Hello,

We supply crop-protection equipment to farm-machinery dealers, who sell it under their own names to spraying contractors. Their customers have steep orchards and wet fields that no tractor can enter. We want a battery-powered spraying hexacopter for them, 2,000 a year.

It should carry 30 kg of liquid and hover for at least 7 minutes with a full tank. It should spray at least 7 L/min over a swath of at least 4 m, through nozzles with ISO 10626 bayonet caps. For gusts, full thrust should be at least 1.8 times the loaded weight.

Our battery is fixed: 14 cells, 51.8 V, 28 Ah, 9.3 kg. Its body is 236 x 91 mm and hangs 260 mm below a head that is 254 mm wide, 161 mm deep and 92 mm high. It plugs in from above.

The aircraft travels on a pickup. Packed and standing on its own feet, it may take up 1.4 x 0.9 m and be 1.15 m high. In flight it may measure 3.4 m over the turning rotors. Two people lift it, so with battery and no liquid it may weigh 37 kg. One person must get it ready and pack it again without tools.

The battery and the empty tank must come out by hand, for swapping and cleaning. Even a brim-full tank must stay in place at 2 g upward.

It works outdoors, in rain and in its own spray, with pesticides and liquid fertiliser. The electronics need IP65.

We aim at 3,500 euros ex works without the battery. We leave processes and suppliers to you.

Kind regards

The designer's answer:

**What 30 kg of liquid asks of the rotors**

I allot 29 kg to the aircraft with its battery. The pieces add up to about 33.4 kg, so I size everything for 63.4 kg at take-off, which is 622 N. Each rotor then lifts 104 N in hover.

The rotors measure 796 mm, with each blade pivot 38 mm from the axis and 360 mm from its tip. I estimate 4.4 N m at 2,900 rpm in hover. Six of them take 6 x 4.4 x 304 rad/s = 8.0 kW at the shafts, or about 9.5 kW from the battery. Its 1,450 Wh, used to 80 %, last 7.3 minutes. A 700 mm rotor would need about 10.8 kW and give 6.4 minutes, which is too short. A 900 mm rotor would save power, but it would leave only 74 mm between the front and rear tips on each side, where I now have about 178 mm.

Full thrust is 214 N a rotor at 4,200 rpm and 9 N m. The direct-drive motors are rated at 4.5 N m and 9 N m peak. Neighbouring rotors turn opposite ways, to keep yaw and roll control.

**Folding six long arms into a pickup**

The rotors stand about 1 m from the middle, so the arms must fold. Folding all six down would be simplest. A side arm reaches 790 mm from hinge to rotor and 65 mm more to its lamp, yet its hinge is only 723 or 782 mm above the ground. It would hit the ground.

The side arms therefore swing flat along the flanks, and only nose and tail fold down; these reach 637 mm from a pivot 741 mm up. The rear side arms lie 59 mm higher than the front ones, so the folded tubes pass with 24 mm between them. Clips at the legs hold them.

The price is an order of work. The rear arms fold first, and their spray bars are unplugged while they pass over the front arms. Quick couplings make that a hand job.

**Holding the arms against full thrust**

The arms are carbon tubes, 35 mm outside and 32 inside. Where a side tube leaves its root, 214 N x 698 mm = 149 N m on a section modulus of 1,268 mm3 gives 118 MPa. Aluminium of the same section would add about 0.8 kg over the six.

At the side hinges the moment is 214 x 0.79 = 169 N m. The cheeks of the fork are 62 mm apart at mid-thickness, so each takes 2.7 kN. An 8 mm hinge pin and an 8 mm ball lock pin, 50 mm apart, share it. If one takes 60 %, it presses 1.6 kN onto 8 x 9 mm of nylon, or 23 MPa. A sprung latch catches the arm while the lock pin goes in, and stays as a second lock.

Nose and tail arms close like a clamshell. Thrust presses the arm root against the tip of a fixed half shell, and a hand-turned M44 x 3 sleeve keeps the joint shut. It takes 15 turns, which is slow but needs no tool.

**Two tubs on two rails**

A frame of carbon plates would be light, but it needs much cutting and hand assembly, and the price aim rules that out at 2,000 a year. I use two injection-moulded tubs of PA6-GF30 on two aluminium box rails, 30 x 70 x 1.5 mm. The tubs carry the forks, sockets and screw bosses in one piece each. Hollow 8 mm dowels tie rail, tub and leg socket together at the corners.

The tank hangs between the rails and the battery stands behind it. The full tank's centre is about 38 mm ahead of the middle and the battery's 127 mm behind it: 32 x 38 = 1,216 kg mm against 9.3 x 127 = 1,181 kg mm. As the tank empties, the balance moves some 35 mm aft, and the rotors trim it.

The legs are 32 x 1 mm tubes, splayed 13 degrees. A 3 g landing puts 467 N on each. At the crossbar that bends the leg with 467 x 49.5 mm = 23 N m, about 32 MPa.

**A tank that drops in and stays in**

The tank is rotomoulded HDPE, because its mould is far cheaper than a blow mould and the volume is small. The process gives no accurate threads, so turned necks are spin-welded on; the filler's weld is only 3 mm wide and needs a leak test. It holds about 36 L to the brim.

Its shoulder rests on the rails. A strap would hold it down, but someone has to remember it. Two acetal latches snap over ledges in the tank's hips instead. Brim-full of water it weighs 38 kg, so 2 g makes 745 N, or 372 N a latch, square to the latch's travel. A finger draws each latch back 16 mm.

**Spray where the rotors push it**

Two bought diaphragm pumps give 4 L/min each. Eight anti-drip nozzles hang in pairs from the four side arms, the outer ones 0.94 m from the middle. With 110 degree fans 1.1 m above the crop, the sum is 2 x (0.94 + 1.57) = 5.0 m in still air.

**Pieces that share tools**

Arm roots, motor mounts, stator carriers and rotor bells are die-cast A380; 12,000 motor mounts a year pay for a die, where milling each one would not meet the price. One side-arm root, turned over, serves both sides, and so does one spray bracket with a port at each end. The propeller hubs are forged 6061-T6, since forward flight bends them once a turn and pores would start cracks. The blades are moulded PA6-GF30.

Battery, pumps, speed controllers, motor sets, radars, camera and avionics are bought.

**Cables and hoses**

Hover draws 183 A and full thrust 543 A, through a 600 A connector. Separate leads run to a rear and a front power board, each feeding three arms. The front pair runs inside the right rail. In each arm tube the wires lie in an open spiral that pays out during a fold. Hoses are tied to the arms, out of the rotors' reach.

**Assembly and service**

The latches' guides are riveted to the rails, and the tubs go on. Landing gear, arms with their motors, boards, pumps and spray bars follow, then covers, tank, battery and, last, propellers. A motor comes off with four M4 x 28 screws. They end 2.7 mm below the winding, so longer ones must never be fitted. "M4 x 28" must therefore be printed in white epoxy ink on each painted mount, beside their heads; the model doesn't show it yet.

**Check against the brief**

- Payload 30 kg: met; the tank holds about 36 L.
- Hover 7 minutes: missed as it stands. The pieces alone give 7.3 by calculation, but if cables and hoses add 2 kg, it is 7.3 x (63.4 / 65.4)^1.5 = 6.97; to be tested. Hover uses 4.4 of the 4.5 N m rated, so the motors have almost no reserve in heat. With those 2 kg it takes 4.54, above the rating, so the pieces must lose at least 2 kg; where has to be worked out. That only brings back the 4.4, about 2 % under the rating on an estimated torque, so the hover test also takes the windings' temperature.
- Thrust 1.8 times the weight: 6 x 214 / 622 = 2.1; to be tested.
- Spray 7 L/min: 8 L/min by the pumps' rating; to be tested with hoses and nozzles. Bayonet caps: met.
- Swath 4 m: to be tested in the downwash.
- Mass 37 kg: met at about 33.4 kg for the pieces, and still met with 2 kg of cables and hoses on top, though at least 4.4 kg over my own allotment.
- Span 3.4 m: met, 2.81 m in length and width and 3.02 m across the diagonal.
- Packed size: met, about 1.23 x 0.77 m and 1.03 m high.
- Work without tools: met, since pins, latches, couplings and sleeves all work by hand, with the folding order as the drawback. Whether one person manages it alone has to be tried.
- Battery and tank out by hand: met; the battery's 236 x 91 mm body drops from above into a well of 237 x 92 mm. The tank's hose and sensor plug are pulled off first, and its two latches are drawn in turn.
- Tank at 2 g: to be tested. The ledges may take a slight dent, and dense fertiliser to the brim would load them about 30 % more than water. The test therefore pulls with 1.3 x 745 N, about 970 N.
- IP65: to be tested. Both electronics bays have foam seals, grommets and drain valves, and the speed controllers are potted. The battery's connector lies outside the bays, where fertiliser could short it. Its lead exits are therefore potted, and the battery's head presses on a foam collar round the blades. The collar is 3.8 mm high in a gap of 3.0 mm. It pushes up with about 0.05 N/mm2 x 1,270 mm2 = 64 N, which the battery's weight and catch hold; even if the battery rises by the catch's 0.3 mm of play, 0.5 mm of squeeze remains. With the battery out the blades lie bare, and they must be dry before the next one goes in; a cap to keep spray off them has yet to be added. The motors are open for cooling.
- Pesticides and fertiliser: not shown. Tank and seals are HDPE and FKM, but the open motors, nylon spray forks and polycarbonate lamp lenses have to be tested with such liquids, and what corrodes or cracks needs another material or coating.
- Price: not costed; quotes for pieces and assembly have to be added up before release. Moulding, die-casting, the rotomoulded tank and the shared tools serve it.
- Hub life in fast forward flight: my weakest point. A broken hub throws its blades, so it needs a fatigue test. At about 13 m/s I estimate that each blade's 52 N swings by half once a turn, which bends the hub's plate with 26 N x 265 mm = 6.9 N m. Forged 6061-T6 bears about 97 MPa for 500 million turns, or 2,870 hours; I leave half of that to anodising and notches and count on 48 MPa. A 4 mm plate has 66 mm3 at its weakest place and would see 105 MPa. The plate is therefore 6.5 mm thick, with 167 mm3 and 41 MPa, and costs about 7 g more a hub. But the steady 52 N adds 52 x 265 / 167 = 83 MPa of mean stress, which lowers the 48 to 48 x (1 - 83 / 310) = 35 MPa. By this sum the plate fails: it must get thicker, unless the strap and the blades' pull are shown to relieve it.

**Two kilograms to lose, a hub to prove**

The model that follows doesn't have the lighter pieces yet. Their weight holds up its release, and so does the hub until its plate is settled and it has passed its fatigue test.

design.py (build123d, millimetres) builds the pieces and their assembly, and ends with product, the parts list, where each made piece names the folder of its shop programs. Its other words: bodies: what moves as one, the first standing still; joins: how the copies of a body hold; joints: a tree, each at 0 in the pose drawn; stops: copies that meet at the end of a range; springs: their two ends; cables: drawn only; order: each copy with the way it comes from, and how far; show: about six seconds of the product at work; limbs: a latch, tab or flap that bends as part of its piece; carries: the load of its use; yearly: how many are made in a year; spec: the ratings, loads, sizes and flows of such a product; drives: what moves each axis; tools: tool points with their payload; balances: it walks, flies, swims or balances. Part 1 of 5:

FILE: design.py
"""Agricultural spraying hexacopter: two moulded bodies on two rails, six folding arms, drop-in tank and battery."""
import math
from functools import cache

from build123d import *


# ---- Levels and walls. The nose points to -y.
WHEELBASE = 2018
Z_BELLY, Z_DECK, Z_REAR_DECK = 686, 758, 817
WALL, SHOULDER_WALL, CHEEK_SKIN, COVER_WALL = 2.5, 3.5, 4, 2
DRAFT, RIB_DRAFT, CAST_DRAFT, CORE_DRAFT, LEAD_IN = 1, 0.6, 1.5, 3, 0.5
RIVET_HOLE, RIVET_HEAD_D = 3.3, 6

# ---- Arms
TUBE_D, TUBE_BORE, TUBE_PLAY = 35, 32, 0.25
FRONT_PIVOT, FRONT_SWEEP, FRONT_FOLD = (260, -214, 723), -19, 108
REAR_PIVOT, REAR_SWEEP, REAR_FOLD = (246, 262, 782), 14, 101
SIDE_REACH, SIDE_OFFSET, SIDE_TUBE_START = 790, 26, 26  # from the pivot: to the rotor, to the tube's axis, to the tube's end
ROOT_D, ROOT_NECK_D, ROOT_BACK, ROOT_NECK, ROOT_END = 41, 38, -10, 22, 92
KNUCKLE_D, KNUCKLE_HALF, FORK_HALF = 16.5, 25.7, 26
SHOULDER_LOW, SHOULDER_HIGH = -37, 35  # about the arm's axis
PIN_D, PIN_HEAD_D, PIN_HEAD_H = 8, 12, 2
LOCK_OFFSET, LOCK_LUG_D, LOCK_GRIP, LOCK_TIP, LOCK_TRAVEL = 50, KNUCKLE_D, 70, 5.5, 67  # a ball lock pin, across the arm from the hinge pin
LOCK_BALL_D, LOCK_BALL_OUT = 3, 0.8
ROOT_BOLTS_X = (70, 84)
LATCH_SEAT, LATCH_T, LATCH_W, LATCH_ROOT, CATCH_X, BARB_H, BARB_W, LATCH_PRESS = 23.4, 2.4, 20, 64, 5, 2.4, 10, 2.6
END_PIVOT_Y, END_AXIS_Z, END_DROP, END_FOLD = 437, 759, 17.5, 90
END_REACH, END_TUBE_START = WHEELBASE / 2 - END_PIVOT_Y, 19
SPIGOT_D, SPIGOT_BORE, SPIGOT_END, STUB_FACE, STUB_CHEEK, STUB_TIP, STUB_SPLIT = 40, 35, -79, -11, 9.5, 59, 12.5
STUB_SCREWS_X, CHEEK_HALF, TONGUE_HALF, TONGUE_R, END_ROOT_END, END_PIN_X = (-64, -50), 20, 10.1, 7.3, 83.4, 72
SPLIT_GAP = 0.1  # under the hood, in the middle plane; the draft opens it to 0.6 at the edges
FRICTION_T, FOLD_BUSH_D, FOLD_BUSH_L, FOLD_SPRING_T = 1, 10, 9, 1.8  # the brake of the nose and tail folds
THREAD_D, THREAD_PITCH, SHELL_D, SLEEVE_BORE = 44, 3, 43.8, 44.1  # the sleeve runs over the cast shells with 0.3 of play
SLEEVE_D, SLEEVE_START, SLEEVE_L, SLEEVE_LIP, SLEEVE_RELIEF, SLEEVE_PLAIN, SLEEVE_TRAVEL = 50, 15, 74, 4, 6, 45, 45

# ---- Motor pod: origin on the tube's axis under the rotor, x outboard
BOX_IN, BOX_OUT, BOX_W, BOX_R, BOX_LOW, BOX_TOP, BOX_WALL = -83, 46, 60, 6, 19, 37.8, 1.6
CLAMP_D, CLAMP_IN, TUBE_END = 40, -44, 14
LUG_X, LUG_HALF, LUG_LOW, CLAMP_SCREWS_X, CLAMP_SCREW_Z = (-42, 27), 7, -30, (-35, -7, 21), -25
OVALS_X, OVAL, RIVET_X, FEED_HOLE_X, PHASE_X = (-19, 19), (9, 20), 4, 29, -38.5
GASKET_T, LID_T, GASKET_WINDOW, GASKET_WINDOW_R = 2.5, 1.2, (-71, 41, -19, 19), 4
FEED_HOLE_D, PHASE_PLUG_D, PHASE_PLUG_LOW, PHASE_SEAL_D = 24, 14, 25, 18
MOTOR_SCREWS = [(x, y) for x in (-25, 25) for y in (-25, 25)]
LID_SCREWS = [(-77, -24), (-77, 24)]
ESC_SCREWS = [(-35, -15.5), (-3, 15.5)]
MOTOR_D, MOTOR_BASE, CARRIER_D, CARRIER_RIM, CARRIER_VENTS = 104, 41, 90, 48.5, 30
STATOR_D, STATOR_BORE, STATOR_LOW, STATOR_H, SLOTS, POLES = 96, 60, 51.5, 20, 36, 42
SHAFT_D, BEARING_RING_D, BEARING_D, BEARING_W, BEARINGS_Z, HUB_TOP = 12, 15.8, 24, 6, (46, 64.5), 72  # 6901-2RS
PRELOAD_GAP, SHAFT_SHORT, FACE_STOCK = 0.7, 0.5, 0.4  # room of the wave spring; the shaft ends inside the lower bearing
YOKE_BORE, YOKE_LOW, YOKE_TOP, BELL_TOP, BELL_WINDOWS = 101, 49.5, 73.4, 79, 12
PILOT_D, PILOT_H = 16, 2
HUB_SCREWS = [(x, y) for x in (-9.5, 9.5) for y in (-9.5, 9.5)]
HUB_FLAT, HUB_STOCK = 13.5, 1  # half length of the milled plate between the posts; what the mill takes off the forging
HUB_ROOT_R, HUB_WAIST_R = 8, 12  # the plate runs into each post without a notch, from above and from the sides
HUB_D, HUB_T, POST_D, POST_TOP, BLADE_PIVOT = 38, 6.5, 21, 87.5, 38
STOP_BACK, STOP_HALF, STOP_TOP = 14, 8, 92  # a ridge of the hub stops each blade: from the pivot, half width at its foot, height
BUSH_D, BUSH_H, SHIM_D, SHIM_T, STRAP_T = 10, 14, 20, 0.5, 3
BLADE_EYE_D, BLADE_ROOT_T = 22.5, BUSH_H - 2 * SHIM_T - 0.8
STRAP_END_D, STRAP_WAIST, STRAP_WINDOW_W, STRAP_WINDOW_Y = 20, 18, 8, (6.5, 20.5)
NECK_RIB, NECK_WEB = 5, 3  # two flutes in the underside core the neck out to three ribs
# Blade rows: radius from the pivot, leading edge ahead of the pivot, chord, height of the leading edge, pitch, thickness,
# thickness of the edges, and the hollow of the underside as a share of the chord
BLADE_ROWS = [(12, BLADE_EYE_D / 2, BLADE_EYE_D, 0, 0, BLADE_ROOT_T, BLADE_ROOT_T, 0), (38, 11.25, 34, 1.6, 7, 6.2, 5.8, 0), (62, 11, 43.5, 1.5, 12.5, 5.6, 0.9, 0.02),
              (92, 10, 55, 2.5, 16.5, 4.1, 0.9, 0.04), (230, 10, 44, 2.5, 12.5, 2.7, 0.9, 0.04), (345, 10, 29, 2.5, 9, 2, 0.9, 0.035), (360, 10, 26, 2.5, 8.5, 1.9, 0.9, 0)]
LENS_L, LENS_TIP_D, LENS_SCREW_Z, LAMP_BOARD_D, LAMP_FLAT, BOARD_T = 19, 35, -24.5, 36, 16.5, 1.6

# ---- Bodies and covers: right halves of their plans
FRONT_FOOT = [(0, -404), (138, -378), (182, -275), (182, -162)]
FRONT_RIM = [(0, -440), (142, -409), (184, -273), (184, -160.5)]
NOSE_CREASES = [((0, -412, 758), (139, -386, 758), 0.8), ((0, -428, 826), (141, -398, 810), 0.9)]  # middle, corner, and how far up the flank each runs on
CAMERA_NICHE, NICHE_BACK = [(55, Z_BELLY - 5), (39, 716)], -382
RIM_KNEE, RIM_SLOPE, SEAL_T = -273, 0.53, 1.5
CANOPY_RIDGE, CANOPY_CORNER = ((0, -439, 860), (0, -219, 906)), (128, -212, 886)
CANOPY_SCREWS = [(173, -186, 762), (148, -322, 790)]  # their wells stand upright
SIDE_X, FLANK_WALL, APRON_Y = 206, 4.5, (-128, -114)
FRONT_SHOULDER = [(170, -275), (248, -278), (270, -218), (270, -208), (263, -201), (206, -160), (170, -160)]
REAR_SHOULDER = [(160, 208), (208, 208), (250, 250), (255.3, 256.5), (256, 264), (240.3, 326), (160, 330)]
FORK_POCKET = [(40, -53), (ROOT_BACK, -64.5), (ROOT_BACK, 2), (-34, 10), (-34, 70), (40, 72)]
BAY_HALF, BULKHEAD_Y, CROSS_WALL_Y, SPAR_Y, COLLAR_Y = 108, 361, 338, 251, 404
FRONT_WAY_D, ARM_WAY_D = 32, 25  # cable ways, which the plugs pass
REAR_PLAN = [(171, 77), (171, 335), (70, 384), (58, 412)]
REAR_SLOPE = ((207, Z_BELLY), (420, 765))
KEEL_Z, KEEL_HALF = 730, 30
BATTERY_W, BATTERY_T, BATTERY_Y, BATTERY_Z, BATTERY_SEAT, BATTERY_TOP = 236, 91, 82, 540, 800, 880
FUNNEL_H, FUNNEL_FLARE, BATTERY_HEAD_T = 12, 7, 118  # the mouth of the well leads the battery in and centres it
CATCH_AT, CATCH_W, CATCH_T, CATCH_H, CATCH_FOOT, CATCH_BARB, CATCH_PRESS = (60.5, 221, BATTERY_SEAT + 4), 14, 3, 52, 14.5, 3.5, 5
COVER_FOOT = [(175, 75), (175, 336), (66, 390), (0, 390), (0, 330), (66, 330), (131, 299), (131, 75)]
COVER_CREST = [(165, 77), (165, 325), (66, 374), (0, 374), (0, 340), (66, 340), (140, 305), (140, 77)]
COVER_TOP, HUMP_TOP = 845, 862
WING, WING_TOP = [(160, 190), (177, 190), (256, 245), (251, 329), (160, 329)], 825
WING_SCREWS, WING_FLOOR, WING_PILOT, COVER_SCREWS = [(202, 230), (200, 308)], 3.5, 6.6, [(163, 100), (46, 402)]  # the wings are screwed from below
PLATE_SCREWS = [(216, -264), (212, -182)]
ANTENNA_AT, SHEET_T = (219, -234), 1.5
RAIL_W, RAIL_H, RAIL_WALL, RAIL_Y = 30, 70, 1.5, (-159, 206)
CORNER_SCREWS = [(y, z) for y in (-12.5, 12.5) for z in (16, 62)]  # about a leg, above the belly
DOWEL_D, DOWEL_L, CHANNEL_BACK = 8, 48, -40  # hollow dowels cross the rail and both walls of its channel

# ---- Electrics
FRONT_BOARD, FRONT_BOARD_AT, POWER_BOARD_T = (196, 170), (0, -256, 700), 2
BOARD_POSTS = [(x, y) for y in (-76, -12, 12, 76) for x in (-66, 66)]
TRAY, TRAY_Y, STANDOFF_H = (146, 80), 44, 35
REAR_BOARD, REAR_BOARD_AT = (170, 80), (0, 295, 762)
REAR_BOARD_POSTS = [(x, y) for y in (-34, 34) for x in (-45, 45)]
LAMP_PADS = [(-3.5, 8), (3.5, 8)]
REAR_TERMINALS, FRONT_TERMINALS, TERMINAL_HOLE, TERMINAL_PAD = [(17, 272), (-17, 272)], [(52, -224), (21, -235)], 6.3, 30  # plus and minus
FEED_D, POWER_WIRE_D, PHASE_WIRE_D, SIGNAL_WIRE_D = 9, 5.5, 4.5, 3  # 4, 10 and 12 AWG over the silicone, and a screened pair
POLE_D, POLE_HALF, POLE_BACK = 5, 5.5, 24  # the poles of an XT90 plug
SMALL_POLE_D, SMALL_POLES = 1.8, (4.2, -0.8)  # of an XT30 plug
SOCKET_AT, SOCKET_SCREWS_X = (0, 221, BATTERY_SEAT), (-68, 68)
RADAR_LEAD_D, PUMP_LEAD_D = 4, 4
FLOOR_LEADS = {1: (3.5, 3, PUMP_LEAD_D), -1: (RADAR_LEAD_D, 2.5, PUMP_LEAD_D)}  # into the front bay, right: camera, flow meter, pump; left: radar, level switch, pump
FLOOR_SLOTS = [(2.9, 60 + 120 * n) for n in range(3)]  # where they lie in their grommet: radius and angle

# ---- Landing gear
LEGS_Y, LEG_D, LEG_WALL, LEG_SPLAY = (-137.5, 185), 32, 1, 13
SKID_X, SKID_Y, SKID_D, SKID_WALL, FOAM_D, FOAM_L, FOAM_END = 329, (-475, 543), 25, 1, 55, 238, 10
LEG_START, LEG_END, SOCKET_MOUTH, TEE_MOUTH = 22, 655, 600, 66  # along the leg from the skid's axis
TEE_D, SKID_TEE_L, BAR_TEE_L, BAR_SOCKET_D = 40, 82, 64, 28
BAR_D, BAR_WALL, BAR_Z, BAR_MOUTH, BAR_GAP = 20, 1, 242, 68, 24
LEG_BOLTS, BAR_BOLT, TEE_BOLT = (46, 625), 50, 14
FOOT_SCREWS = [(147, -11), (147, 11)]
CLIP_W, CLIP_BORE, CLIP_D, CLIP_MOUTH, LINER_MOUTH = 13, 42, 49, 57, 68
CLIP_BASE_T, SOCKET_PLATE_T, SOCKET_W = 3.6, 4.5, 42
RADAR_TILT, RADAR_STANDOFF, RADAR, RADAR_BRACKET_W = 16, 37, (84, 92, 26), 46

# ---- Spray system
TANK_WALL, TANK_SEAT, TANK_FLOOR, TANK_BACK = 2.45, 761.5, 336, 65
TANK_HALF, TANK_WAIST, TANK_LEAN, TANK_PANEL_DEPTH = 192, 823, 28, 14
# A spring latch on the inner face of each rail slides forward over a ledge of the tank's hip
GUIDE_Y, GUIDE_RISE = -32, 4  # the mouth of its guide; its axis above the middle of the rail
GUIDE_L, GUIDE_HALF, GUIDE_WALL, GUIDE_FLANGE, GUIDE_LUG, GUIDE_PLAY = 36, 30, 2.5, 3, 1.5, 0.3
GUIDE_COLLAR_L, GUIDE_COLLAR_T, GUIDE_TAPER = 4, 3, 2.5  # a collar stiffens the mouth, and the roof slopes away from it
GUIDE_RIVETS = [(x, y) for x in (-14, -29.5) for y in (-23.5, 23.5)]
SLIDE_H, SLIDE_T, SLIDE_NOSE, SLIDE_LAP, SLIDE_RAMP, SLIDE_TRAVEL = 22, 18, 18, 14, 35, 16
SLIDE_WALL, SLIDE_STOP_H, SLIDE_TAB_L, SLIDE_TAB_T, SLIDE_TAIL = 2, 3, 39, 3, 43
SLIDE_CELL = [(0, -8), (13.5, -8), (13.5, -6), (2.8, 9), (0, 9)]  # cores the nose out
COIL_D, COIL_WIRE, COIL_TURNS, COIL_FITTED, COIL_FREE = 15, 0.9, 7, 28, 42
RECESS_FLOOR, RECESS_PLAY, RECESS_R, LEDGE_GAP, LEDGE_R = 147, 4, 4, 1, 6
FILLER_AT, FILLER_TILT, FILLER_D, FILLER_H, CAP_D, CAP_H = (0, -152, 968), 23, 93, 25, 100, 23
OUTLET_Y, OUTLET_D, OUTLET_Z, OUTLET_CAP_D, OUTLET_CAP_H = -40, 56, 322, 64, 16
CAP_TOP, CAP_SEAL_T, GASKET_SEAT, FILLER_PITCH, OUTLET_PITCH, FILLER_NECK_H, OUTLET_NECK_H = 3, 2, 1.3, 3, 2, 20, TANK_FLOOR - OUTLET_Z
PUMP_AT, PUMP_SCREWS = (96, -302, Z_BELLY), [(x, y) for x in (-42, 42) for y in (-29, 29)]
PUMP_CASE, PUMP_HEAD_AT, PUMP_HEAD_D, PUMP_HEAD_H = (100, 72, 22), (18, 6.5), 40, 23
PUMP_PORTS_X, PUMP_PORT_Y, PUMP_PORT_Z = (25, 11), 29, -32
METER_AT, CAMERA_AT, TAIL_LAMP_AT = (0, -302, Z_BELLY), (0, -382, Z_BELLY), (0, 397, KEEL_Z)
DROP_INBOARD, STEM_OFFSET, STEM_D, STEM_WALL, STEM_TOP, STEM_FOOT = 190, 40, 16, 1, -36, -240
SADDLE_L, SADDLE_D, SADDLE_GAP, SADDLE_LUG, SADDLE_SCREWS = 46, 41, 0.4, 4, [(x, y) for x in (-11.5, 11.5) for y in (-25.5, 25.5)]
SADDLE_LUG_W, SADDLE_REACH, FLANGE_END, BRACKET_HALF, BRACKET_END, BRACKET_T = 11, 30.5, 33.8, 17, 57, 12
PORT_D, INLET_D, INLET_PITCH, INLET_L = 10, 8, 1, 16  # M10 x 1 ports for coupling and nozzles, M8 x 1 for the hose fitting
COUPLING_SEAT, COUPLING_D, COUPLING_L, NIPPLE_D, NIPPLE_FLATS, NIPPLE_L, UNPLUGGED = -12, 17, 22, 9, 11, 16, 80  # the stem's quick coupling
FORK_TURN, FORK_W, FORK_SOCKET, FORK_TOP, FORK_FOOT, NOZZLE_X = 19, 19, -205, -242, -268, 113

# ---- Cable ties hold the spray hoses to the side arms and the radars' leads to the legs
TIE_W, TIE_T, TIE_HEAD = 2.5, 1, (3.5, 4.5, 4.5)
SPRAY_HOSE_D, HOSE_OUT, RADAR_LEAD_OUT = 8, 21.6, 18.5  # hose and lead lie so far from the axis of their tube
HOSE_TIES_AT = [(140, -50), (420, 50)]  # from the hinge, and the turn from straight down: folded, the hose passes over the other arm's clip and lies in the mouth of its own
LEAD_TIES_AT = (330, 520)  # along the leg


# ---------------------------------------------------------------- sketches and simple solids
def tan(angle):
    return math.tan(math.radians(angle))


def polar(r, angle):
    return r * math.cos(math.radians(angle)), r * math.sin(math.radians(angle))


def rect(x0, x1, y0, y1):
    return [(x0, y0), (x1, y0), (x1, y1), (x0, y1)]


def both_sides(half):
    """A right half and its mirror image, as one ring."""
    return [*half, *[(-p[0], *p[1:]) for p in reversed(half) if p[0]]]


def level(points, z):
    return [(x, y, z) for x, y in points]


def outline(points, plane=Plane.XY):
    return plane * Face(Wire.make_polygon(points if area(points) > 0 else points[::-1]))


def area(points):
    return sum(a[0] * b[1] - a[1] * b[0] for a, b in zip(points, [*points[1:], points[0]])) / 2


def inset(points, by):
    """The polygon with every side moved inward."""
    by, moved = math.copysign(1, area(points)) * by, []
    for k, point in enumerate(points):
        a, b, c = Vector(points[k - 1]), Vector(point), Vector(points[(k + 1) % len(points)])
        m, n = (Vector(-way.Y, way.X).normalized() for way in (b - a, c - b))
        corner = b + (m + n) * (by / (1 + m.dot(n)))
        moved.append((corner.X, corner.Y))
    return moved


def faceted(*rings, roof=None):
    """A solid of flat facets through rings of corners; a twisted facet creases outward along a diagonal."""
    rings = [[Vector(p) for p in ring] for ring in rings]
    middle = sum((p for ring in rings for p in ring), Vector()) / sum(map(len, rings))
    facets = [rings[0], *([[Vector(p) for p in facet] for facet in roof] if roof else [rings[-1]])]
    facets += [[low[k - 1], low[k], high[k], high[k - 1]] for low, high in zip(rings, rings[1:]) for k in range(len(low))]
    faces = []
    for facet in facets:
        parts = [facet]
        if len(facet) == 4:
            a, b, c, d = facet
            normal = (b - a).cross(c - a).normalized()
            if abs(twist := normal.dot(d - a)) > 1e-7:
                parts = [[a, b, c], [a, c, d]] if twist * normal.dot(middle - a) > 0 else [[a, b, d], [b, c, d]]
        faces += [Face(Wire.make_polygon(part)) for part in parts]
    return Solid(Shell(faces)).fix()


def drafted(points, z0, z1, draft=DRAFT, plane=Plane.XY):
    """A prism that has the outline at z0 and narrows toward z1; a negative draft widens it."""
    return plane * faceted(level(points, z0), level(inset(points, abs(z1 - z0) * tan(draft)), z1))


def crowned(points, half, draft=RIB_DRAFT, plane=Plane.XY):
    """A prism that is drafted both ways from a parting plane."""
    ends = inset(points, half * tan(draft))
    return plane * faceted(level(ends, -half), level(points, 0), level(ends, half))


def block(x0, x1, y0, y1, z0, z1):
    return Solid.make_box(abs(x1 - x0), abs(y1 - y0), abs(z1 - z0), Plane((min(x0, x1), min(y0, y1), min(z0, z1))))


def rod(start, end, d, draft=0):
    """A cylinder, or a cone that narrows from d at its start."""
    way = Vector(end) - Vector(start)
    plane = Plane(start, z_dir=way)
    return Solid.make_cone(d / 2, d / 2 - way.length * tan(draft), way.length, plane) if draft else Solid.make_cylinder(d / 2, way.length, plane)


def post(x, y, z0, z1, d, draft=0):
    return rod((x, y, z0), (x, y, z1), d, draft)


def rib(start, end, root, crest, t=1.5, draft=RIB_DRAFT):
    """An upright rib, t thick at its crest."""
    way = Vector(end) - Vector(start)
    return drafted(rect(0, way.length, -t / 2, t / 2), crest, root, -draft, Plane((*start, 0), x_dir=way, z_dir=(0, 0, 1)))


def rounded(x0, x1, y0, y1, r, z=0):
    face = outline(rect(x0, x1, y0, y1), Plane.XY.offset(z))
    return face.fillet_2d(r, face.vertices())


def turned(profile, mode=Mode.ADD):
    """Revolves a half section of (radius, z) about z."""
    revolve(outline(profile, Plane.XZ), Axis.Z, mode=mode)


def cut(*solids):
    add(list(solids), mode=Mode.SUBTRACT)


def around(solid, count, start=0):
    return [Rot(0, 0, start + 360 * k / count) * solid for k in range(count)]


def pair(*solids):
    return [*solids, *[solid.mirror(Plane.YZ) for solid in solids]]


X, Y, Z = (1, 0, 0), (0, 1, 0), (0, 0, 1)
NX, NY, NZ = (-1, 0, 0), (0, -1, 0), (0, 0, -1)
PITCH = {3: 0.5, 4: 0.7, 5: 0.8, 6: 1, 8: 1.25, 10: 1}


def hole(at, along, d, depth, **more):
    return {"at": tuple(at), "along": tuple(along), "d": d, "depth": depth, **more}


def seat(at, along, d, depth, **more):
    """A hole with a lead-in chamfer."""
    return hole(at, along, d, depth, countersink=more.get("ream", d) + 2 * LEAD_IN, **more)


def tapped(at, along, size, depth):
    return hole(at, along, size - PITCH[size], depth + 3 * PITCH[size], tap=size, tap_depth=depth)


def hole_pairs(*holes):
    flip = lambda v: (-v[0], v[1], v[2])
    return [*holes, *[{**h, "at": flip(h["at"]), "along": flip(h["along"])} for h in holes]]


def drill(holes):
    """Cuts a table of holes; threads stand at their major diameter."""
    tools = []
    for h in holes:
        r, depth = h.get("ream", h["d"]) / 2, h["depth"]
        mouth = [(h["tap"] / 2, -0.5), (h["tap"] / 2, h["tap_depth"]), (r, h["tap_depth"])] if "tap" in h else [(r, -0.5)]
        if "countersink" in h:
            mouth = [(h["countersink"] / 2 + 0.5, -0.5), (r, h["countersink"] / 2 - r)]
        section = [(0, -0.5), *mouth, (r, depth), (0, depth + 0.3 * h["d"])]
        tools.append(Plane(h["at"], z_dir=h["along"]) * Solid.revolve(outline(section, Plane.XZ), 360, Axis.Z))
    cut(*tools)


# ---------------------------------------------------------------- bodies, rails and covers
def hinge_frame(pivot, sweep, side=1):
    """At a side arm's pin: x along the arm, y toward the middle of the aircraft."""
    along = polar(1, sweep)
    return Plane((side * pivot[0], *pivot[1:]), x_dir=(side * along[0], along[1], 0), z_dir=(0, 0, -side * math.copysign(1, sweep))).location


FRONT_HINGE, REAR_HINGE = hinge_frame(FRONT_PIVOT, FRONT_SWEEP), hinge_frame(REAR_PIVOT, REAR_SWEEP)
FLANK = Pos(SIDE_X, 0, Z_BELLY) * Rot(0, DRAFT, 0)  # the bodies' right wall, which leans by its draft


def spot(frame, x, y, z):
    return tuple((frame * Pos(x, y, z)).position)


def way(frame, direction):
    return tuple((frame * Pos(direction)).position - frame.position)


def plan(frame, points):
    return [spot(frame, x, y, 0)[:2] for x, y in points]


def rim_z(y):
    return Z_DECK + max(0, RIM_KNEE - y) * RIM_SLOPE


def on_rim(points, lift=0):
    return [(x, y, rim_z(y) + lift) for x, y in points]


def above_rim(lift=0):
    side = [(-520, rim_z(-520) + lift), (RIM_KNEE, Z_DECK + lift), (0, Z_DECK + lift), (0, 1000), (-520, 1000)]
    return Solid.extrude(outline(side, Plane.YZ.offset(-400)), (800, 0, 0))


def fork_pocket(hinge):
    """The room between a fork's cheeks, which flare at the mouth."""
    cheek = [(x, FORK_HALF + x * tan(RIB_DRAFT) + flare) for x, flare in ((-50, 0), (8, 0), (12, 1), (50, 1))]
    gap = [*cheek, *[(x, -z) for x, z in reversed(cheek)]]
    room = Solid.extrude(outline(FORK_POCKET, Plane.XY.offset(-40)), (0, 0, 80)) & Solid.extrude(outline(gap, Plane.XZ.offset(100)), (0, 200, 0))
    return hinge * room


def lock_at(hinge):
    return spot(hinge, 0, -LOCK_OFFSET, 0)


def way_mouth(hinge):
    """Where an arm's cable way leaves its fork."""
    return spot(hinge, ROOT_BACK, 3 - SIDE_OFFSET, 0)


def cable_way(hinge, d, to_x):
    x, y, z = way_mouth(hinge)
    return hole((x + 8, y, z), NX, d, x + 8 - to_x)


def pillar(x, y, top, foot):
    """A tall screw boss, and the core that hollows it from below."""
    d = max(4, (top - foot - 12) / 10)
    return post(x, y, top, top - 10, 6.5, -RIB_DRAFT) + post(x, y, top - 9, foot, d + 4, -RIB_DRAFT), post(x, y, top - 12, foot - 10, d, -RIB_DRAFT)


def screw_well(x, y, top, foot):
    """A tube with a floor at its top, for a screw from below, and its core."""
    return post(x, y, top, foot, 10.5, -RIB_DRAFT), post(x, y, top - WING_FLOOR, foot - 10, 6.5, -RIB_DRAFT)


def tower(core, to_x, top):
    """A shelf for a screw boss against the right wall, and the core that hollows it from below."""
    x0, x1, y0, y1 = core
    return drafted(rect(x0 - 2, to_x, y0 - 2, y1 + 2), top, Z_BELLY + 1, -RIB_DRAFT), drafted(rect(*core), top - WALL, Z_BELLY - 1, -RIB_DRAFT)


def shoulder_rooms(shoulder, hinge, boss, screws, wall_x, webs):
    """The cored cells of a shoulder: deep ones behind the fork, ribbed ones in both cheeks, and the latch's framed window."""
    z, pins = hinge.position.Z, plan(hinge, [(0, 0), (0, -LOCK_OFFSET)])
    top, low, skin = z + SHOULDER_HIGH, z + SHOULDER_LOW, FORK_HALF + CHEEK_SKIN
    inside = drafted(inset(shoulder, SHOULDER_WALL), top + 1, low + WALL) & drafted(rect(wall_x, 400, -400, 400), top + 2, low, RIB_DRAFT)
    deep = inside - drafted(inset(plan(hinge, FORK_POCKET), -WALL), z + skin, low, -RIB_DRAFT)
    spokes = [plan(hinge, ends) for ends in ([(0, 0), (-45, 22)], [(-6.5, 0), (-6.5, -LOCK_OFFSET - 20)])]
    upper = deep.cut(*[post(*at, top + 2, z, 17.5, -DRAFT) for at in pins], *[rib(a, b, z + FORK_HALF, top + 2, 3) & drafted(plan(hinge, FORK_POCKET), z, top + 3) for a, b in spokes],
                     *[boss(*at, top, low)[0] for at in screws], *[rib(a, b, low, top + 2, 2.4) for a, b in webs])
    lower = drafted(inset(shoulder, WALL + 1.2), low - 1, z - skin) & drafted(plan(hinge, FORK_POCKET), low - 2, z)
    lower = lower.cut(*[post(*at, low - 2, z, 17.5, -DRAFT) for at in pins], *[rib(a, b, z, low - 2, 3) for a, b in spokes])
    opening = [rounded(CATCH_X - 9 - by, CATCH_X + by, -SIDE_OFFSET - BARB_W / 2 - 3 - by, -SIDE_OFFSET + BARB_W / 2 + 3 + by, 2.5 + by, way(hinge, Z)[2] * h) for h, by in ((FORK_HALF - 1, 0), (skin + 1, 0.1))]
    return upper, [*lower.solids(), hinge * Solid.make_loft([face.outer_wire() for face in opening]), *[boss(*at, top, low)[1] for at in screws]]


def rail_channel(y0, y1, top):
    """Open at the top and toward the tank; the rail lies against its outer wall."""
    rings = [level(rect(SIDE_X - FLANK_WALL - RAIL_W - 0.4 - h * tan(RIB_DRAFT), SIDE_X - FLANK_WALL + h * tan(DRAFT), y0 - h * tan(RIB_DRAFT), y1 + h * tan(RIB_DRAFT)), Z_BELLY + h) for h in (WALL, top - Z_BELLY)]
    return faceted(*rings)


def front_channel():
    return rail_channel(RAIL_Y[0], -100, Z_DECK + 1)


def rail_window():
    """Lets cables and hose out of the rail's front end, into the shoulder."""
    return drafted([(x, z) for x, z in ((188, 705), (197, 705), (200.5, 709), (200.5, 738), (197, 742), (188, 742), (184.5, 738), (184.5, 709))], 168, 90, -RIB_DRAFT, Plane.XZ)


def channel_back(y0, y1, top):
    """The inner wall of a rail's channel; its face is parallel to the flank."""
    return FLANK * drafted(rect(CHANNEL_BACK - 20, 0, y0, y1), top - Z_BELLY, 1, -DRAFT) & FLANK * block(CHANNEL_BACK, 0, -400, 400, 0, 200)


def rear_channel():
    return rail_channel(60, RAIL_Y[1], Z_REAR_DECK + 1)


def stub_core(end):
    """Roughs out the stub's bore."""
    return Pos(0, 0, END_AXIS_Z) * drafted([polar(SPIGOT_D / 2, 9 + 18 * k) for k in range(20)], -end * (END_PIVOT_Y + STUB_FACE + 1), -end * (BULKHEAD_Y - 5), RIB_DRAFT, Plane.XZ)


def stub_collar(end):
    return rod((0, end * (END_PIVOT_Y + STUB_FACE), END_AXIS_Z), (0, end * 395, END_AXIS_Z), 48, -DRAFT)


def nose_seat():
    """The collar, carried on inside the leaning nose wall."""
    ring = rod((0, -COLLAR_Y + 2, END_AXIS_Z), (0, -END_PIVOT_Y, END_AXIS_Z), 50) + drafted(rect(-25.5, 25.5, -END_PIVOT_Y, -COLLAR_Y + 2), END_AXIS_Z, Z_BELLY, -DRAFT)
    return ring & drafted(rect(-40, 40, -460, -COLLAR_Y), END_AXIS_Z + 26, Z_BELLY, -DRAFT)


def stub_posts(end, foot):
    """The bosses of a stub's screws, and their wells."""
    places = [end * (END_PIVOT_Y + x) for x in STUB_SCREWS_X]
    return [post(0, y, END_AXIS_Z - 16, foot + 1, 15, -DRAFT) for y in places], [post(0, y, STUB_SEAT, foot - 1, 9.5, -DRAFT) for y in places]


def stub_holes(end):
    return [seat((0, end * (END_PIVOT_Y + STUB_FACE), END_AXIS_Z), (0, -end, 0), SPIGOT_D + TUBE_PLAY, STUB_FACE - SPIGOT_END + 2),
            *[hole((0, end * (END_PIVOT_Y + x), STUB_SEAT), Z, 5.2, 8) for x in STUB_SCREWS_X]]


def corner_holes(y):
    return hole_pairs(*[seat(spot(FLANK, 0, y + dy, z), way(FLANK, NX), DOWEL_D - 0.2, 2 - CHANNEL_BACK, ream=DOWEL_D) for dy, z in CORNER_SCREWS])


def foot_holes(y):
    return hole_pairs(*[hole((x, y + dy, Z_BELLY), Z, 5, 14) for x, dy in FOOT_SCREWS])


def pin_cores(hinge):
    """Rough out the bores of hinge pin and lock pin, and sink the lock pin's shoulder."""
    cores = [post(x, y, z + end, z + math.copysign(FORK_HALF - 1, end), PIN_D - 0.3, RIB_DRAFT) for x, y, z in (hinge.position, lock_at(hinge)) for end in (SHOULDER_HIGH, SHOULDER_LOW)]
    return [*cores, Pos(lock_at(hinge)) * post(0, 0, SHOULDER_HIGH - LOCK_GRIP, SHOULDER_LOW, 11.5, -15)]


def pin_holes(hinge):
    return [seat(hinge.position + (0, 0, SHOULDER_HIGH), NZ, PIN_D - 0.2, SHOULDER_HIGH - SHOULDER_LOW + 2, ream=PIN_D),
            seat(Vector(lock_at(hinge)) + (0, 0, SHOULDER_HIGH - LOCK_GRIP), Z, PIN_D - 0.1, LOCK_GRIP + 2, ream=PIN_D + 0.1)]


BLIND_PILOT, BLIND_BOSS = 9.8, 12.5  # screws from below end inside their bosses, so no spray follows them
FRONT_DRAINS, REAR_DRAINS = [(35, -145), (105, -145), (159, -137.5), (215, -210)], [(35, 188), (35, 210), (120, 210), (145, 130), (140, 90), (85, 188)]
FRONT_BREATHERS, REAR_BREATHERS, BREATHER_D = both_sides([(40, -200), (124, -250), (130, -352)]), both_sides([(100, 262)]), 6  # drain valves in the sealed bays
STUB_SEAT = END_AXIS_Z - SPIGOT_D / 2 - 4
PUMP_FIXINGS = both_sides([(PUMP_AT[0] + x, PUMP_AT[1] + y) for x, y in PUMP_SCREWS])
METER_FIXINGS = [(0, METER_AT[1] - 30), (15, METER_AT[1] + 22)]
CAMERA_FIXINGS = both_sides([(36, CAMERA_AT[1] + 7)])
TAIL_LAMP_FIXINGS = both_sides([(21.5, TAIL_LAMP_AT[1])])
FRONT_POSTS = [(x, FRONT_BOARD_AT[1] + y) for x, y in BOARD_POSTS]
REAR_POSTS = [(x, REAR_BOARD_AT[1] + y) for x, y in REAR_BOARD_POSTS]
GROMMETS, REAR_GROMMET, FRONT_HOSE_HOLE, TAIL_LAMP_LEAD = both_sides([(147, -180)]), (-110, 191), (193, -203), (9.5, 399.5)
# Ribs: ends and thickness. A strut leads each shoulder's thrust past the bay, into the back wall, and a tie steadies each flank
FRONT_RIBS = [((BAY_HALF, -158), (BAY_HALF, -BULKHEAD_Y), 1.2), ((183, -279), (BAY_HALF + 10, -159), WALL), ((BAY_HALF, -BULKHEAD_Y), (143, -404), 2.4),
              ((BAY_HALF, -310), (190, -334), 1.6), ((26, -BULKHEAD_Y), (26, -445), 1.4)]
SHOULDER_WEB = ((238, -188), (202, -162))  # thickens the wall that the hinge pin pushes on
VENT_PANEL = [(60, 693), (109, 693), (92, 745), (46, 745), (46, 722)]
VENTS = [[(x, 698), (x + 4, 698), (x - 13, 736), (x - 17, 736)] for x in (68, 78, 88, 98)]  # blind, to keep spray out
FRONT_PINS = [*foot_holes(LEGS_Y[0]), *[hole((*at, Z_BELLY), Z, 4, 4) for at in both_sides(FRONT_DRAINS)], *[hole((*at, Z_BELLY), Z, BREATHER_D, 4) for at in FRONT_BREATHERS],
              *hole_pairs(hole((*FRONT_HOSE_HOLE, Z_BELLY), Z, 12, 5), *[hole(at, NZ, 4, 8) for at in CANOPY_SCREWS], *[hole((*at, Z_DECK), NZ, 2.3, 10) for at in PLATE_SCREWS]),
              *[hole((*at, FRONT_BOARD_AT[2]), NZ, 4, 8) for at in FRONT_POSTS], *[hole((*at, Z_BELLY), Z, 16, 5) for at in GROMMETS],
              *[hole((*at, Z_BELLY), Z, 2.8, BLIND_PILOT) for at in PUMP_FIXINGS + METER_FIXINGS + CAMERA_FIXINGS]]


def front_hull(wall=0):
    foot, rim = level(FRONT_FOOT, Z_BELLY + wall), on_rim(FRONT_RIM)
    creases = [[middle, corner, *[tuple(Vector(*a, Z_BELLY) * (1 - up) + Vector(b) * up) for a, b in zip(FRONT_FOOT[2:], rim[2:])]] for middle, corner, up in NOSE_CREASES]
    rings = [both_sides(half) for half in (foot, *creases, rim, level(FRONT_RIM, 900))]
    return faceted(*[[(*at, z) for at, (_, _, z) in zip(inset([p[:2] for p in ring], wall), ring)] for ring in rings])


def camera_niche(wall=0):
    return Solid.extrude(outline(inset(both_sides(CAMERA_NICHE), -wall), Plane.XZ.offset(370)), (0, -70, 0)) & drafted(rect(-90, 90, -450, NICHE_BACK + wall), Z_BELLY - 1, Z_DECK)


@cache
def front_body_moulding():
    floor, (bosses, wells) = Z_BELLY + 1, stub_posts(-1, Z_BELLY)
    apron = both_sides([(SIDE_X, -170), (SIDE_X, APRON_Y[1]), (139, APRON_Y[1]), (139, APRON_Y[0])])
    upper, others = shoulder_rooms(FRONT_SHOULDER, FRONT_HINGE, pillar, PLATE_SCREWS, FRONT_RIM[-1][0], [SHOULDER_WEB])
    hull = front_hull()
    (_, y0, z0), (x1, y1, z1) = CANOPY_SCREWS
    shelves, cores = zip(tower((169, 179, y0 - 5, -165), 190, z0 - 8), pillar(x1, y1, z1, Z_BELLY))
    standing = [*pair(*shelves), *pair(*[rib(a, b, floor, rim_z(b[1]) + 2, t) for a, b, t in FRONT_RIBS]), rib((-BAY_HALF, -BULKHEAD_Y), (BAY_HALF, -BULKHEAD_Y), floor, 810, 1.8),
                *bosses, nose_seat(), camera_niche(WALL),
                *[post(x, y, FRONT_BOARD_AT[2], floor, 8, -DRAFT) for x, y in FRONT_POSTS],
                *[post(x, y, Z_BELLY + BLIND_BOSS, floor, 7.5, -DRAFT) for x, y in PUMP_FIXINGS + METER_FIXINGS + CAMERA_FIXINGS]]
    cells = [drafted(rect(x0, x1, -160.3, APRON_Y[x1 > 140] - WALL), Z_BELLY + WALL, Z_DECK + 1, -RIB_DRAFT) for x0, x1 in ((1.5, 68), (71, 138), (142, 169))]
    cells[-1] = cells[-1].cut(channel_back(-170, -100, Z_DECK + 5), *[post(x, LEGS_Y[0] + dy, Z_BELLY + 10, floor, 11, -DRAFT) for x, dy in FOOT_SCREWS])
    with BuildPart() as body:
        add([hull - above_rim(), drafted(apron, Z_BELLY, Z_DECK, -DRAFT), *pair(drafted(FRONT_SHOULDER, Z_DECK, Z_BELLY)), stub_collar(-1)])
        cut(*front_hull(WALL).cut(*standing).solids())
        cut(*pair(*upper.solids(), *others, *cells, *cores))
        add([post(x, y, z, z - 9.5, 7.5, -RIB_DRAFT) for x, y, z in both_sides(CANOPY_SCREWS)])
        cut(*pair(front_channel(), fork_pocket(FRONT_HINGE)), stub_core(-1), *wells)
        cut(*pair(rail_window()), camera_niche())
        for depth, shapes in ((0.5, [VENT_PANEL]), (1.3, VENTS)):
            skin = hull - front_hull(depth)
            cut(*pair(*[Solid.extrude(outline(shape, Plane.XZ.offset(370)), (0, -70, 0)) & skin for shape in shapes]))
        cut(*pair(*pin_cores(FRONT_HINGE)))
        drill(FRONT_PINS)
    return body.part


FRONT_BODY_HOLES = [*stub_holes(-1), *corner_holes(LEGS_Y[0]), *hole_pairs(*pin_holes(FRONT_HINGE), cable_way(FRONT_HINGE, FRONT_WAY_D, BAY_HALF - 4))]


def finished(blank, holes):
    with BuildPart() as piece:
        add(blank)
        drill(holes)
    return piece.part


def make_front_body():
    return finished(front_body_moulding(), FRONT_BODY_HOLES)


def under_tail(lift=0):
    (y0, z0), (y1, z1) = REAR_SLOPE
    return Solid.extrude(outline([(y0, z0 + lift), (y1, z1 + lift), (y1, 600), (0, 600), (0, z0 + lift)], Plane.YZ.offset(-300)), (600, 0, 0))


BATTERY_BAY = rect(-BATTERY_W / 2 - 0.5, BATTERY_W / 2 + 0.5, BATTERY_Y - 0.5, BATTERY_Y + BATTERY_T + 0.5)
# Ribs: ends and height of the crest. The last one ties the slanted wall to the cross wall
REAR_RIBS = [((120, 100), (175, 100), 800), ((120, 163), (175, 163), 800), ((0, 205), (175, 205), 705),
             ((68, 175), (68, 221), 800), ((28.7, BULKHEAD_Y), (28.7, 415), 812), ((70, BULKHEAD_Y), (80, 382), 816),
             ((28.7, CROSS_WALL_Y), (28.7, BULKHEAD_Y), 812), ((70, CROSS_WALL_Y), (70, BULKHEAD_Y), 812), ((116, CROSS_WALL_Y), (126, 358), 812)]
# The walls of the sealed power bay are also the spars between the shoulders; leads enter through rubber blocks in two notches
POWER_BAY, BAY_RIM, NOTCHES_X, NOTCH_HALF, NOTCH_H = [(169.5, SPAR_Y), (169.5, 324), (120, CROSS_WALL_Y)], Z_REAR_DECK - SEAL_T, (0, -120), 24, 14
BUFFER_AT, BUFFER_L = (148, 730), 25  # on the front wall, behind the tank's hips
REAR_PINS = [*foot_holes(LEGS_Y[1]), *[hole((x, y, Z_BELLY), Z, 4, 4) for x, y in both_sides(REAR_DRAINS) if y < REAR_SLOPE[0][0]],
             *hole_pairs(*[hole((*at, Z_REAR_DECK), NZ, 2.3, 10) for at in COVER_SCREWS], *[hole((*at, Z_REAR_DECK), NZ, 3.3, WING_FLOOR) for at in WING_SCREWS]),
             *[hole((*at, REAR_BOARD_AT[2]), NZ, 2.3, 10) for at in REAR_POSTS], *[hole((x, *SOCKET_AT[1:]), NZ, 2.8, 10) for x in SOCKET_SCREWS_X],
             *[hole((*at, KEEL_Z), Z, 2.8, BLIND_PILOT) for at in TAIL_LAMP_FIXINGS], hole((*REAR_GROMMET, Z_BELLY), Z, 16, 5), hole((*TAIL_LAMP_LEAD, KEEL_Z), Z, 14, 2.6)]


def battery_well():
    return drafted(BATTERY_BAY, Z_BELLY, Z_REAR_DECK + 1, -RIB_DRAFT)


def battery_taper(over=0):
    """The sides and the back of the well's mouth, and the collar of the battery that sits in them."""
    flare, half, back = FUNNEL_FLARE * (1 + over / FUNNEL_H), BATTERY_W / 2, BATTERY_Y + BATTERY_T
    return faceted(level(rect(-half, half, BATTERY_Y + 9, back), BATTERY_SEAT - FUNNEL_H), level(rect(-half - flare, half + flare, BATTERY_Y + 8 - 7 * over, back + flare), BATTERY_SEAT + over))


def well_lip(wall=0):
    """The top of the well's front wall leans out toward the tank; with wall, the room above it."""
    y, low = REAR_PLAN[0][1] + 1.2 * wall, Z_REAR_DECK - FUNNEL_H
    return faceted(level(rect(wall - 125, 125 - wall, y + 2, y + 2.5), low), level(rect(wall - 126, 126 - wall, y + 2 - FUNNEL_FLARE, y + 2.5), Z_REAR_DECK))

def bay_band(half, z0, z1, draft=0, sides=0):
    """A wall along the rim of the power bay; sides widens its two short ends outward."""
    outer = [(x + sides * (k < 2), y) for k, (x, y) in enumerate(POWER_BAY)]
    return drafted(inset(both_sides(outer), -half), z0, z1, -draft) - drafted(inset(both_sides(POWER_BAY), half), z0, z1, draft)


def notch(half_t):
    section = both_sides([(NOTCH_HALF - 8, -NOTCH_H), (NOTCH_HALF - 3, 3 - NOTCH_H), (NOTCH_HALF, 0)])
    return Solid.extrude(outline(section, Plane.XZ.offset(half_t)), (0, 2 * half_t, 0))


def on_tail(x, y):
    """On the sloping underside of the rear body, z outward."""
    (y0, z0), (y1, z1) = REAR_SLOPE
    return Plane((x, y, z0 + (y - y0) * (z1 - z0) / (y1 - y0)), z_dir=(0, z1 - z0, y0 - y1)).location


BUFFERS = [Plane((side * BUFFER_AT[0], REAR_PLAN[0][1] + (Z_REAR_DECK - BUFFER_AT[1]) * tan(DRAFT), BUFFER_AT[1]), z_dir=(0, *polar(-1, DRAFT))).location for side in (1, -1)]


@cache
def rear_body_moulding():
    floor, ring, (bosses, wells) = Z_BELLY + 1, both_sides(REAR_PLAN), stub_posts(1, KEEL_Z)
    spars = [((-175, SPAR_Y), (175, SPAR_Y)), ((-120.3, CROSS_WALL_Y), (120.3, CROSS_WALL_Y)), *[((side * 119.7, CROSS_WALL_Y), (side * 175, 322.4)) for side in (1, -1)]]
    heel = REAR_PLAN[0][1] + (Z_REAR_DECK - Z_BELLY) * tan(DRAFT)
    flank = [(160, heel), (SIDE_X, heel), (SIDE_X, 215), (160, 259)]
    keel = rect(-KEEL_HALF, KEEL_HALF, BULKHEAD_Y - 2, 410)
    upper, others = shoulder_rooms(REAR_SHOULDER, REAR_HINGE, screw_well, WING_SCREWS, REAR_PLAN[0][0], [((168, SPAR_Y), (214.5, 244)), ((168, WING_SCREWS[1][1]), (229, WING_SCREWS[1][1]))])
    hull = drafted(ring, Z_REAR_DECK, Z_BELLY)
    room = (drafted(inset(ring, WALL + 0.4), Z_REAR_DECK + 1, Z_BELLY, RIB_DRAFT) - under_tail(WALL)) + drafted(inset(keel, WALL + 0.5), KEEL_Z + WALL, 780, -DRAFT)
    shelves, cores = zip(tower((154, 165, COVER_SCREWS[0][1] - 6, COVER_SCREWS[0][1] + 6), 175, Z_REAR_DECK - 10), pillar(SOCKET_SCREWS_X[1], *SOCKET_AT[1:], Z_BELLY),
                         *[pillar(x, y, REAR_BOARD_AT[2], 700) for x, y in REAR_POSTS[1::2]])
    standing = [drafted(inset(BATTERY_BAY, -2.6), BATTERY_SEAT, floor, -RIB_DRAFT), *pair(*[rib(a, b, floor, top, 1.3) for a, b, top in REAR_RIBS]),
                rib((-70, BULKHEAD_Y), (70, BULKHEAD_Y), KEEL_Z, 816, 2.4), *bosses, *[rib(a, b, floor, Z_REAR_DECK - 1, WALL) for a, b in spars], *pair(channel_back(163, RAIL_Y[1] + 3, Z_DECK)),
                *pair(*shelves, post(*COVER_SCREWS[0], Z_REAR_DECK + 2, 800, 6.5, -RIB_DRAFT), post(*COVER_SCREWS[1], Z_REAR_DECK + 2, floor, 5.5, -RIB_DRAFT)),
                *[post(x, y, KEEL_Z + BLIND_BOSS, KEEL_Z, 7, -DRAFT) for x, y in TAIL_LAMP_FIXINGS],
                *pair(*[post(x, LEGS_Y[1] + dy, Z_BELLY + 10, floor, 11, -DRAFT) for x, dy in FOOT_SCREWS])]
    corner = drafted([(160, 211.8), (SIDE_X - FLANK_WALL, 211.8), (SIDE_X - FLANK_WALL, 215), (167, 247.4), (160, 247.4)], Z_BELLY, Z_REAR_DECK + 1, -RIB_DRAFT) - under_tail(WALL)
    with BuildPart() as body:
        add([hull, *pair(drafted(flank, Z_BELLY, Z_DECK, -DRAFT))])
        cut(under_tail())
        add(pair(Solid.extrude(outline([(208, Z_REAR_DECK), (207.2, Z_DECK), (210, Z_DECK), (210, Z_REAR_DECK)], Plane.YZ.offset(168)), (38.5, 0, 0))))
        add([*pair(drafted(REAR_SHOULDER, Z_REAR_DECK, REAR_PIVOT[2] + SHOULDER_LOW)), drafted(keel, KEEL_Z, 775, -DRAFT), stub_collar(1), well_lip()])
        cut(*room.cut(*standing).solids(), battery_well())
        cut(battery_taper(1), well_lip(WALL), bay_band(2.2, BAY_RIM, Z_REAR_DECK + 1, DRAFT))
        cut(*[Pos(x, SPAR_Y, BAY_RIM) * notch(3) for x in NOTCHES_X])
        cut(*pair(*upper.solids(), *others, corner, *cores))
        cut(*pair(rear_channel(), fork_pocket(REAR_HINGE)), stub_core(1), *wells)
        cut(*pair(*pin_cores(REAR_HINGE)))
        drill(REAR_PINS)
    return body.part


RAIL_WAY, HOSE_WAY = (187, 717), (183, 737)  # x and z of the holes in the wall at the rear end of each rail
REAR_BODY_HOLES = [*[hole((x, y, Z_BELLY), Z, 4, 28) for x, y in both_sides(REAR_DRAINS) if y > REAR_SLOPE[0][0]],
                   *[hole(place.position, way(place, NZ), BREATHER_D, 4) for place in [*[on_tail(*at) for at in REAR_BREATHERS], *BUFFERS]],
                   *stub_holes(1), hole((0, END_PIVOT_Y + STUB_FACE, END_AXIS_Z + 6), NY, ARM_WAY_D, END_PIVOT_Y + STUB_FACE - CROSS_WALL_Y + 3), *corner_holes(LEGS_Y[1]),
                   *hole_pairs(*pin_holes(REAR_HINGE), cable_way(REAR_HINGE, ARM_WAY_D, 165), hole((RAIL_WAY[0], RAIL_Y[1], RAIL_WAY[1]), Y, ARM_WAY_D, 8), hole((HOSE_WAY[0], RAIL_Y[1], HOSE_WAY[1]), Y, 10, 40),
                               hole((200, 280, REAR_PIVOT[2] + SHOULDER_LOW), Z, 4, 4))]


def make_rear_body():
    return finished(rear_body_moulding(), REAR_BODY_HOLES)


@cache
def canopy_skin(wall=0):
    """The wedge, cut facet by facet, or the room inside it."""
    nose, corner, knee, heel = on_rim(FRONT_RIM, SEAL_T)
    brow, peak = CANOPY_RIDGE
    facets = [(brow, CANOPY_CORNER, peak), (nose, corner, brow), (corner, knee, CANOPY_CORNER), (knee, heel, CANOPY_CORNER), (heel, (0, *heel[1:]), peak)]
    with BuildPart() as skin:
        add(block(-200, 200, -460, -140, Z_DECK - 5, 920))
        for a, b, c in facets:
            normal = (Vector(b) - Vector(a)).cross(Vector(c) - Vector(a))
            for side in (1, -1):
                split(bisect_by=Plane((side * a[0], *a[1:]), z_dir=(side * normal.X, normal.Y, normal.Z)).offset(-wall), keep=Keep.BOTTOM)
    return skin.part


def make_canopy():
    screws = both_sides(CANOPY_SCREWS)
    with BuildPart() as canopy:
        add(canopy_skin())
        cut(canopy_skin(COVER_WALL))
        add(above_rim(SEAL_T), mode=Mode.INTERSECT)
        split(bisect_by=Plane((0, FRONT_RIM[-1][1] - 0.7, Z_DECK + SEAL_T), z_dir=(0, *polar(1, DRAFT))), keep=Keep.BOTTOM)  # a land for the gate
        add([post(x, y, z, 900, 11, -DRAFT) & canopy_skin(COVER_WALL / 2) for x, y, z in screws])
        cut(*[post(x, y, z + COVER_WALL, 900, 7, -DRAFT) for x, y, z in screws])
        drill([hole(at, Z, 4.2, COVER_WALL) for at in screws])
    return canopy.part


def make_canopy_seal():
    rim = both_sides(FRONT_RIM)
    with BuildPart() as seal:
        extrude(outline(rim, Plane.XY.offset(Z_DECK - 1)), 120)
        extrude(outline(inset(rim, WALL), Plane.XY.offset(Z_DECK - 1)), 120, mode=Mode.SUBTRACT)
        add(above_rim(), mode=Mode.INTERSECT)
        cut(above_rim(SEAL_T + 0.8))
    return seal.part


def cover_swell(wall=0):
    """The U-shaped ridge, the hump and the wings of the rear cover, or the room under them."""
    ring = lambda half: [*half[:3], *[(-x, y) for x, y in (*half[2::-1], *half[:4:-1])], *half[5:]]
    low = Z_REAR_DECK - 0.01 * wall
    ridge = faceted(level(inset(ring(COVER_FOOT), wall), low), level(inset(ring(COVER_CREST), 0.7 * wall), COVER_TOP - wall))
    foot, top = both_sides([(74, 324), (74, 384), (61, 416)]), both_sides([(66, 329), (66, 376), (59.5, 392)])
    hump = faceted(level(inset(foot, wall), low), level(inset(top, 0.7 * wall), HUMP_TOP - wall))
    recess = drafted(inset(rect(-32, 32, 396, 430), -wall), 832 - wall, HUMP_TOP + 1, -6)
    return ridge.fuse(hump - recess, *pair(drafted(inset(WING, wall), low, WING_TOP - wall, CORE_DRAFT)))


def make_rear_cover():
    """Its hollow wings hide the heads of the rear hinge pins and the tips of the lock pins."""
    deck = both_sides([(80, 243), (80, 204), (135, 204), (135, 300), (68, 332)])
    bosses = [*[post(*at, Z_REAR_DECK - 1, 870, 11.5, -DRAFT) for at in COVER_SCREWS], *[post(*at, Z_REAR_DECK - 1, WING_TOP, 6.5, -DRAFT) for at in WING_SCREWS]]
    with BuildPart() as cover:
        add([cover_swell(), drafted(deck, Z_REAR_DECK, Z_REAR_DECK + COVER_WALL)])
        cut(*cover_swell(COVER_WALL).cut(bay_band(0.8, Z_REAR_DECK - 1, 870, RIB_DRAFT, 1.5), *pair(*bosses)).solids())
        cut(*[post(x, y, Z_REAR_DECK + COVER_WALL, 870, 7.5, -DRAFT) for x, y in both_sides(COVER_SCREWS)])
        with Locations(*level(both_sides(COVER_SCREWS), Z_REAR_DECK + COVER_WALL)):
            Hole(3.3 / 2, COVER_WALL)
        cut(*[post(x, y, Z_REAR_DECK, Z_REAR_DECK + WING_PILOT, 2.3) for x, y in both_sides(WING_SCREWS)])
    return cover.part


def make_cover_seal():
    return unit(bay_band(1.25, BAY_RIM, Z_REAR_DECK + 0.8))


def make_shoulder_plate():
    """Closes a front shoulder and carries its antenna; turned over, it serves the other side."""
    with BuildPart() as plate:
        with BuildSketch():
            Polygon((185, -275.5), *FRONT_SHOULDER[1:-1], (185, FRONT_SHOULDER[-1][1]), align=None)
            fillet(vertices(), 2)
            with Locations(*PLATE_SCREWS):
                Circle(3.4 / 2, mode=Mode.SUBTRACT)
            with Locations(ANTENNA_AT):
                Circle(8.5 / 2, mode=Mode.SUBTRACT)
            with Locations(FRONT_PIVOT[:2], lock_at(FRONT_HINGE)[:2]):
                Circle(PIN_HEAD_D / 2 + 0.5, mode=Mode.SUBTRACT)
        extrude(amount=SHEET_T)
    return plate.part


RAIL_L, RAIL_MIDDLE, LEG_SPAN = RAIL_Y[1] - RAIL_Y[0] - 1, sum(LEGS_Y) / 2, LEGS_Y[1] - LEGS_Y[0]
RAIL_HOLES = [hole((RAIL_W / 2, end * LEG_SPAN / 2 + dy, z - WALL - RAIL_H / 2), NX, DOWEL_D - 0.2, RAIL_W + 2, ream=DOWEL_D - 0.03) for end in (-1, 1) for dy, z in CORNER_SCREWS]
# The inner wall is drilled for the tank latch of either side, so that one rail serves both
RAIL_HOLES += [hole((-RAIL_W / 2, end * (GUIDE_Y - x - RAIL_MIDDLE), GUIDE_RISE + y), X, RIVET_HOLE, RAIL_WALL + 1) for end in (-1, 1) for x, y in GUIDE_RIVETS]


def make_rail():
    with BuildPart() as rail:
        with BuildSketch(Plane.XZ):
            RectangleRounded(RAIL_W, RAIL_H, 2)
            RectangleRounded(RAIL_W - 2 * RAIL_WALL, RAIL_H - 2 * RAIL_WALL, 2 - RAIL_WALL, mode=Mode.SUBTRACT)
        extrude(amount=RAIL_L / 2, both=True)
        drill(RAIL_HOLES)
    return rail.part


def make_tray():
    with BuildPart() as tray:
        with BuildSketch():
            RectangleRounded(*TRAY, 8)
            with Locations(*[(x, y - TRAY_Y) for x, y in BOARD_POSTS[4:]]):
                Circle(3.4 / 2, mode=Mode.SUBTRACT)
            with Locations((0, -TRAY[1] / 2)):
                RectangleRounded(30, 36, 5, mode=Mode.SUBTRACT)
        extrude(amount=SHEET_T)
    return tray.part


def bare_board(size, posts, poles):
    with BuildPart() as board:
        with BuildSketch():
            Rectangle(*size)
            with Locations(*posts):
                Circle(1.6, mode=Mode.SUBTRACT)
        extrude(amount=POWER_BOARD_T)
        cut(*[post(x, y, 0, POWER_BOARD_T, d) for x, y, d in poles])
    return board.part


def pole_holes(origin):
    kinds = {"Arm plug": (POLE_BACK, (POLE_HALF, -POLE_HALF), POLE_D), "Small plug": (0, SMALL_POLES, SMALL_POLE_D)}
    poles = [(*spot(plug, -back, across, 0)[:2], d) for name, (back, both, d) in kinds.items() for plug in PLACES[name] for across in both]
    poles += [(*at, TERMINAL_HOLE) for at in REAR_TERMINALS + FRONT_TERMINALS]
    return [(x, y - origin[1], d) for x, y, d in poles if y * origin[1] > 0]


def make_front_board():
    return bare_board(FRONT_BOARD, BOARD_POSTS, pole_holes(FRONT_BOARD_AT))


def make_rear_board():
    return bare_board(REAR_BOARD, REAR_BOARD_POSTS, pole_holes(REAR_BOARD_AT))


# ---------------------------------------------------------------- folding joints and arm tubes
def along_x(x0, x1, d, y=0, z=0, draft=0):
    return rod((x0, y, z), (x1, y, z), d, draft)


def side_root_core():
    return along_x(ROOT_END + 1, SIDE_TUBE_START + 0.5, TUBE_D, -SIDE_OFFSET, 0, 1.25) + along_x(SIDE_TUBE_START + 1, ROOT_BACK - 1, TUBE_BORE, -SIDE_OFFSET, 0, 1.25)


def knuckle(d):
    half = [(d / 2 - 0.4, KNUCKLE_HALF - 0.8), (d / 2 - 1.2, KNUCKLE_HALF), (0, KNUCKLE_HALF)]
    return Solid.revolve(outline([*[(r, -z) for r, z in reversed(half)], (d / 2 + 0.3, 0), *half], Plane.XZ), 360, Axis.Z)


GATE_LAND = -LOCK_OFFSET - LOCK_LUG_D / 2 - 0.5
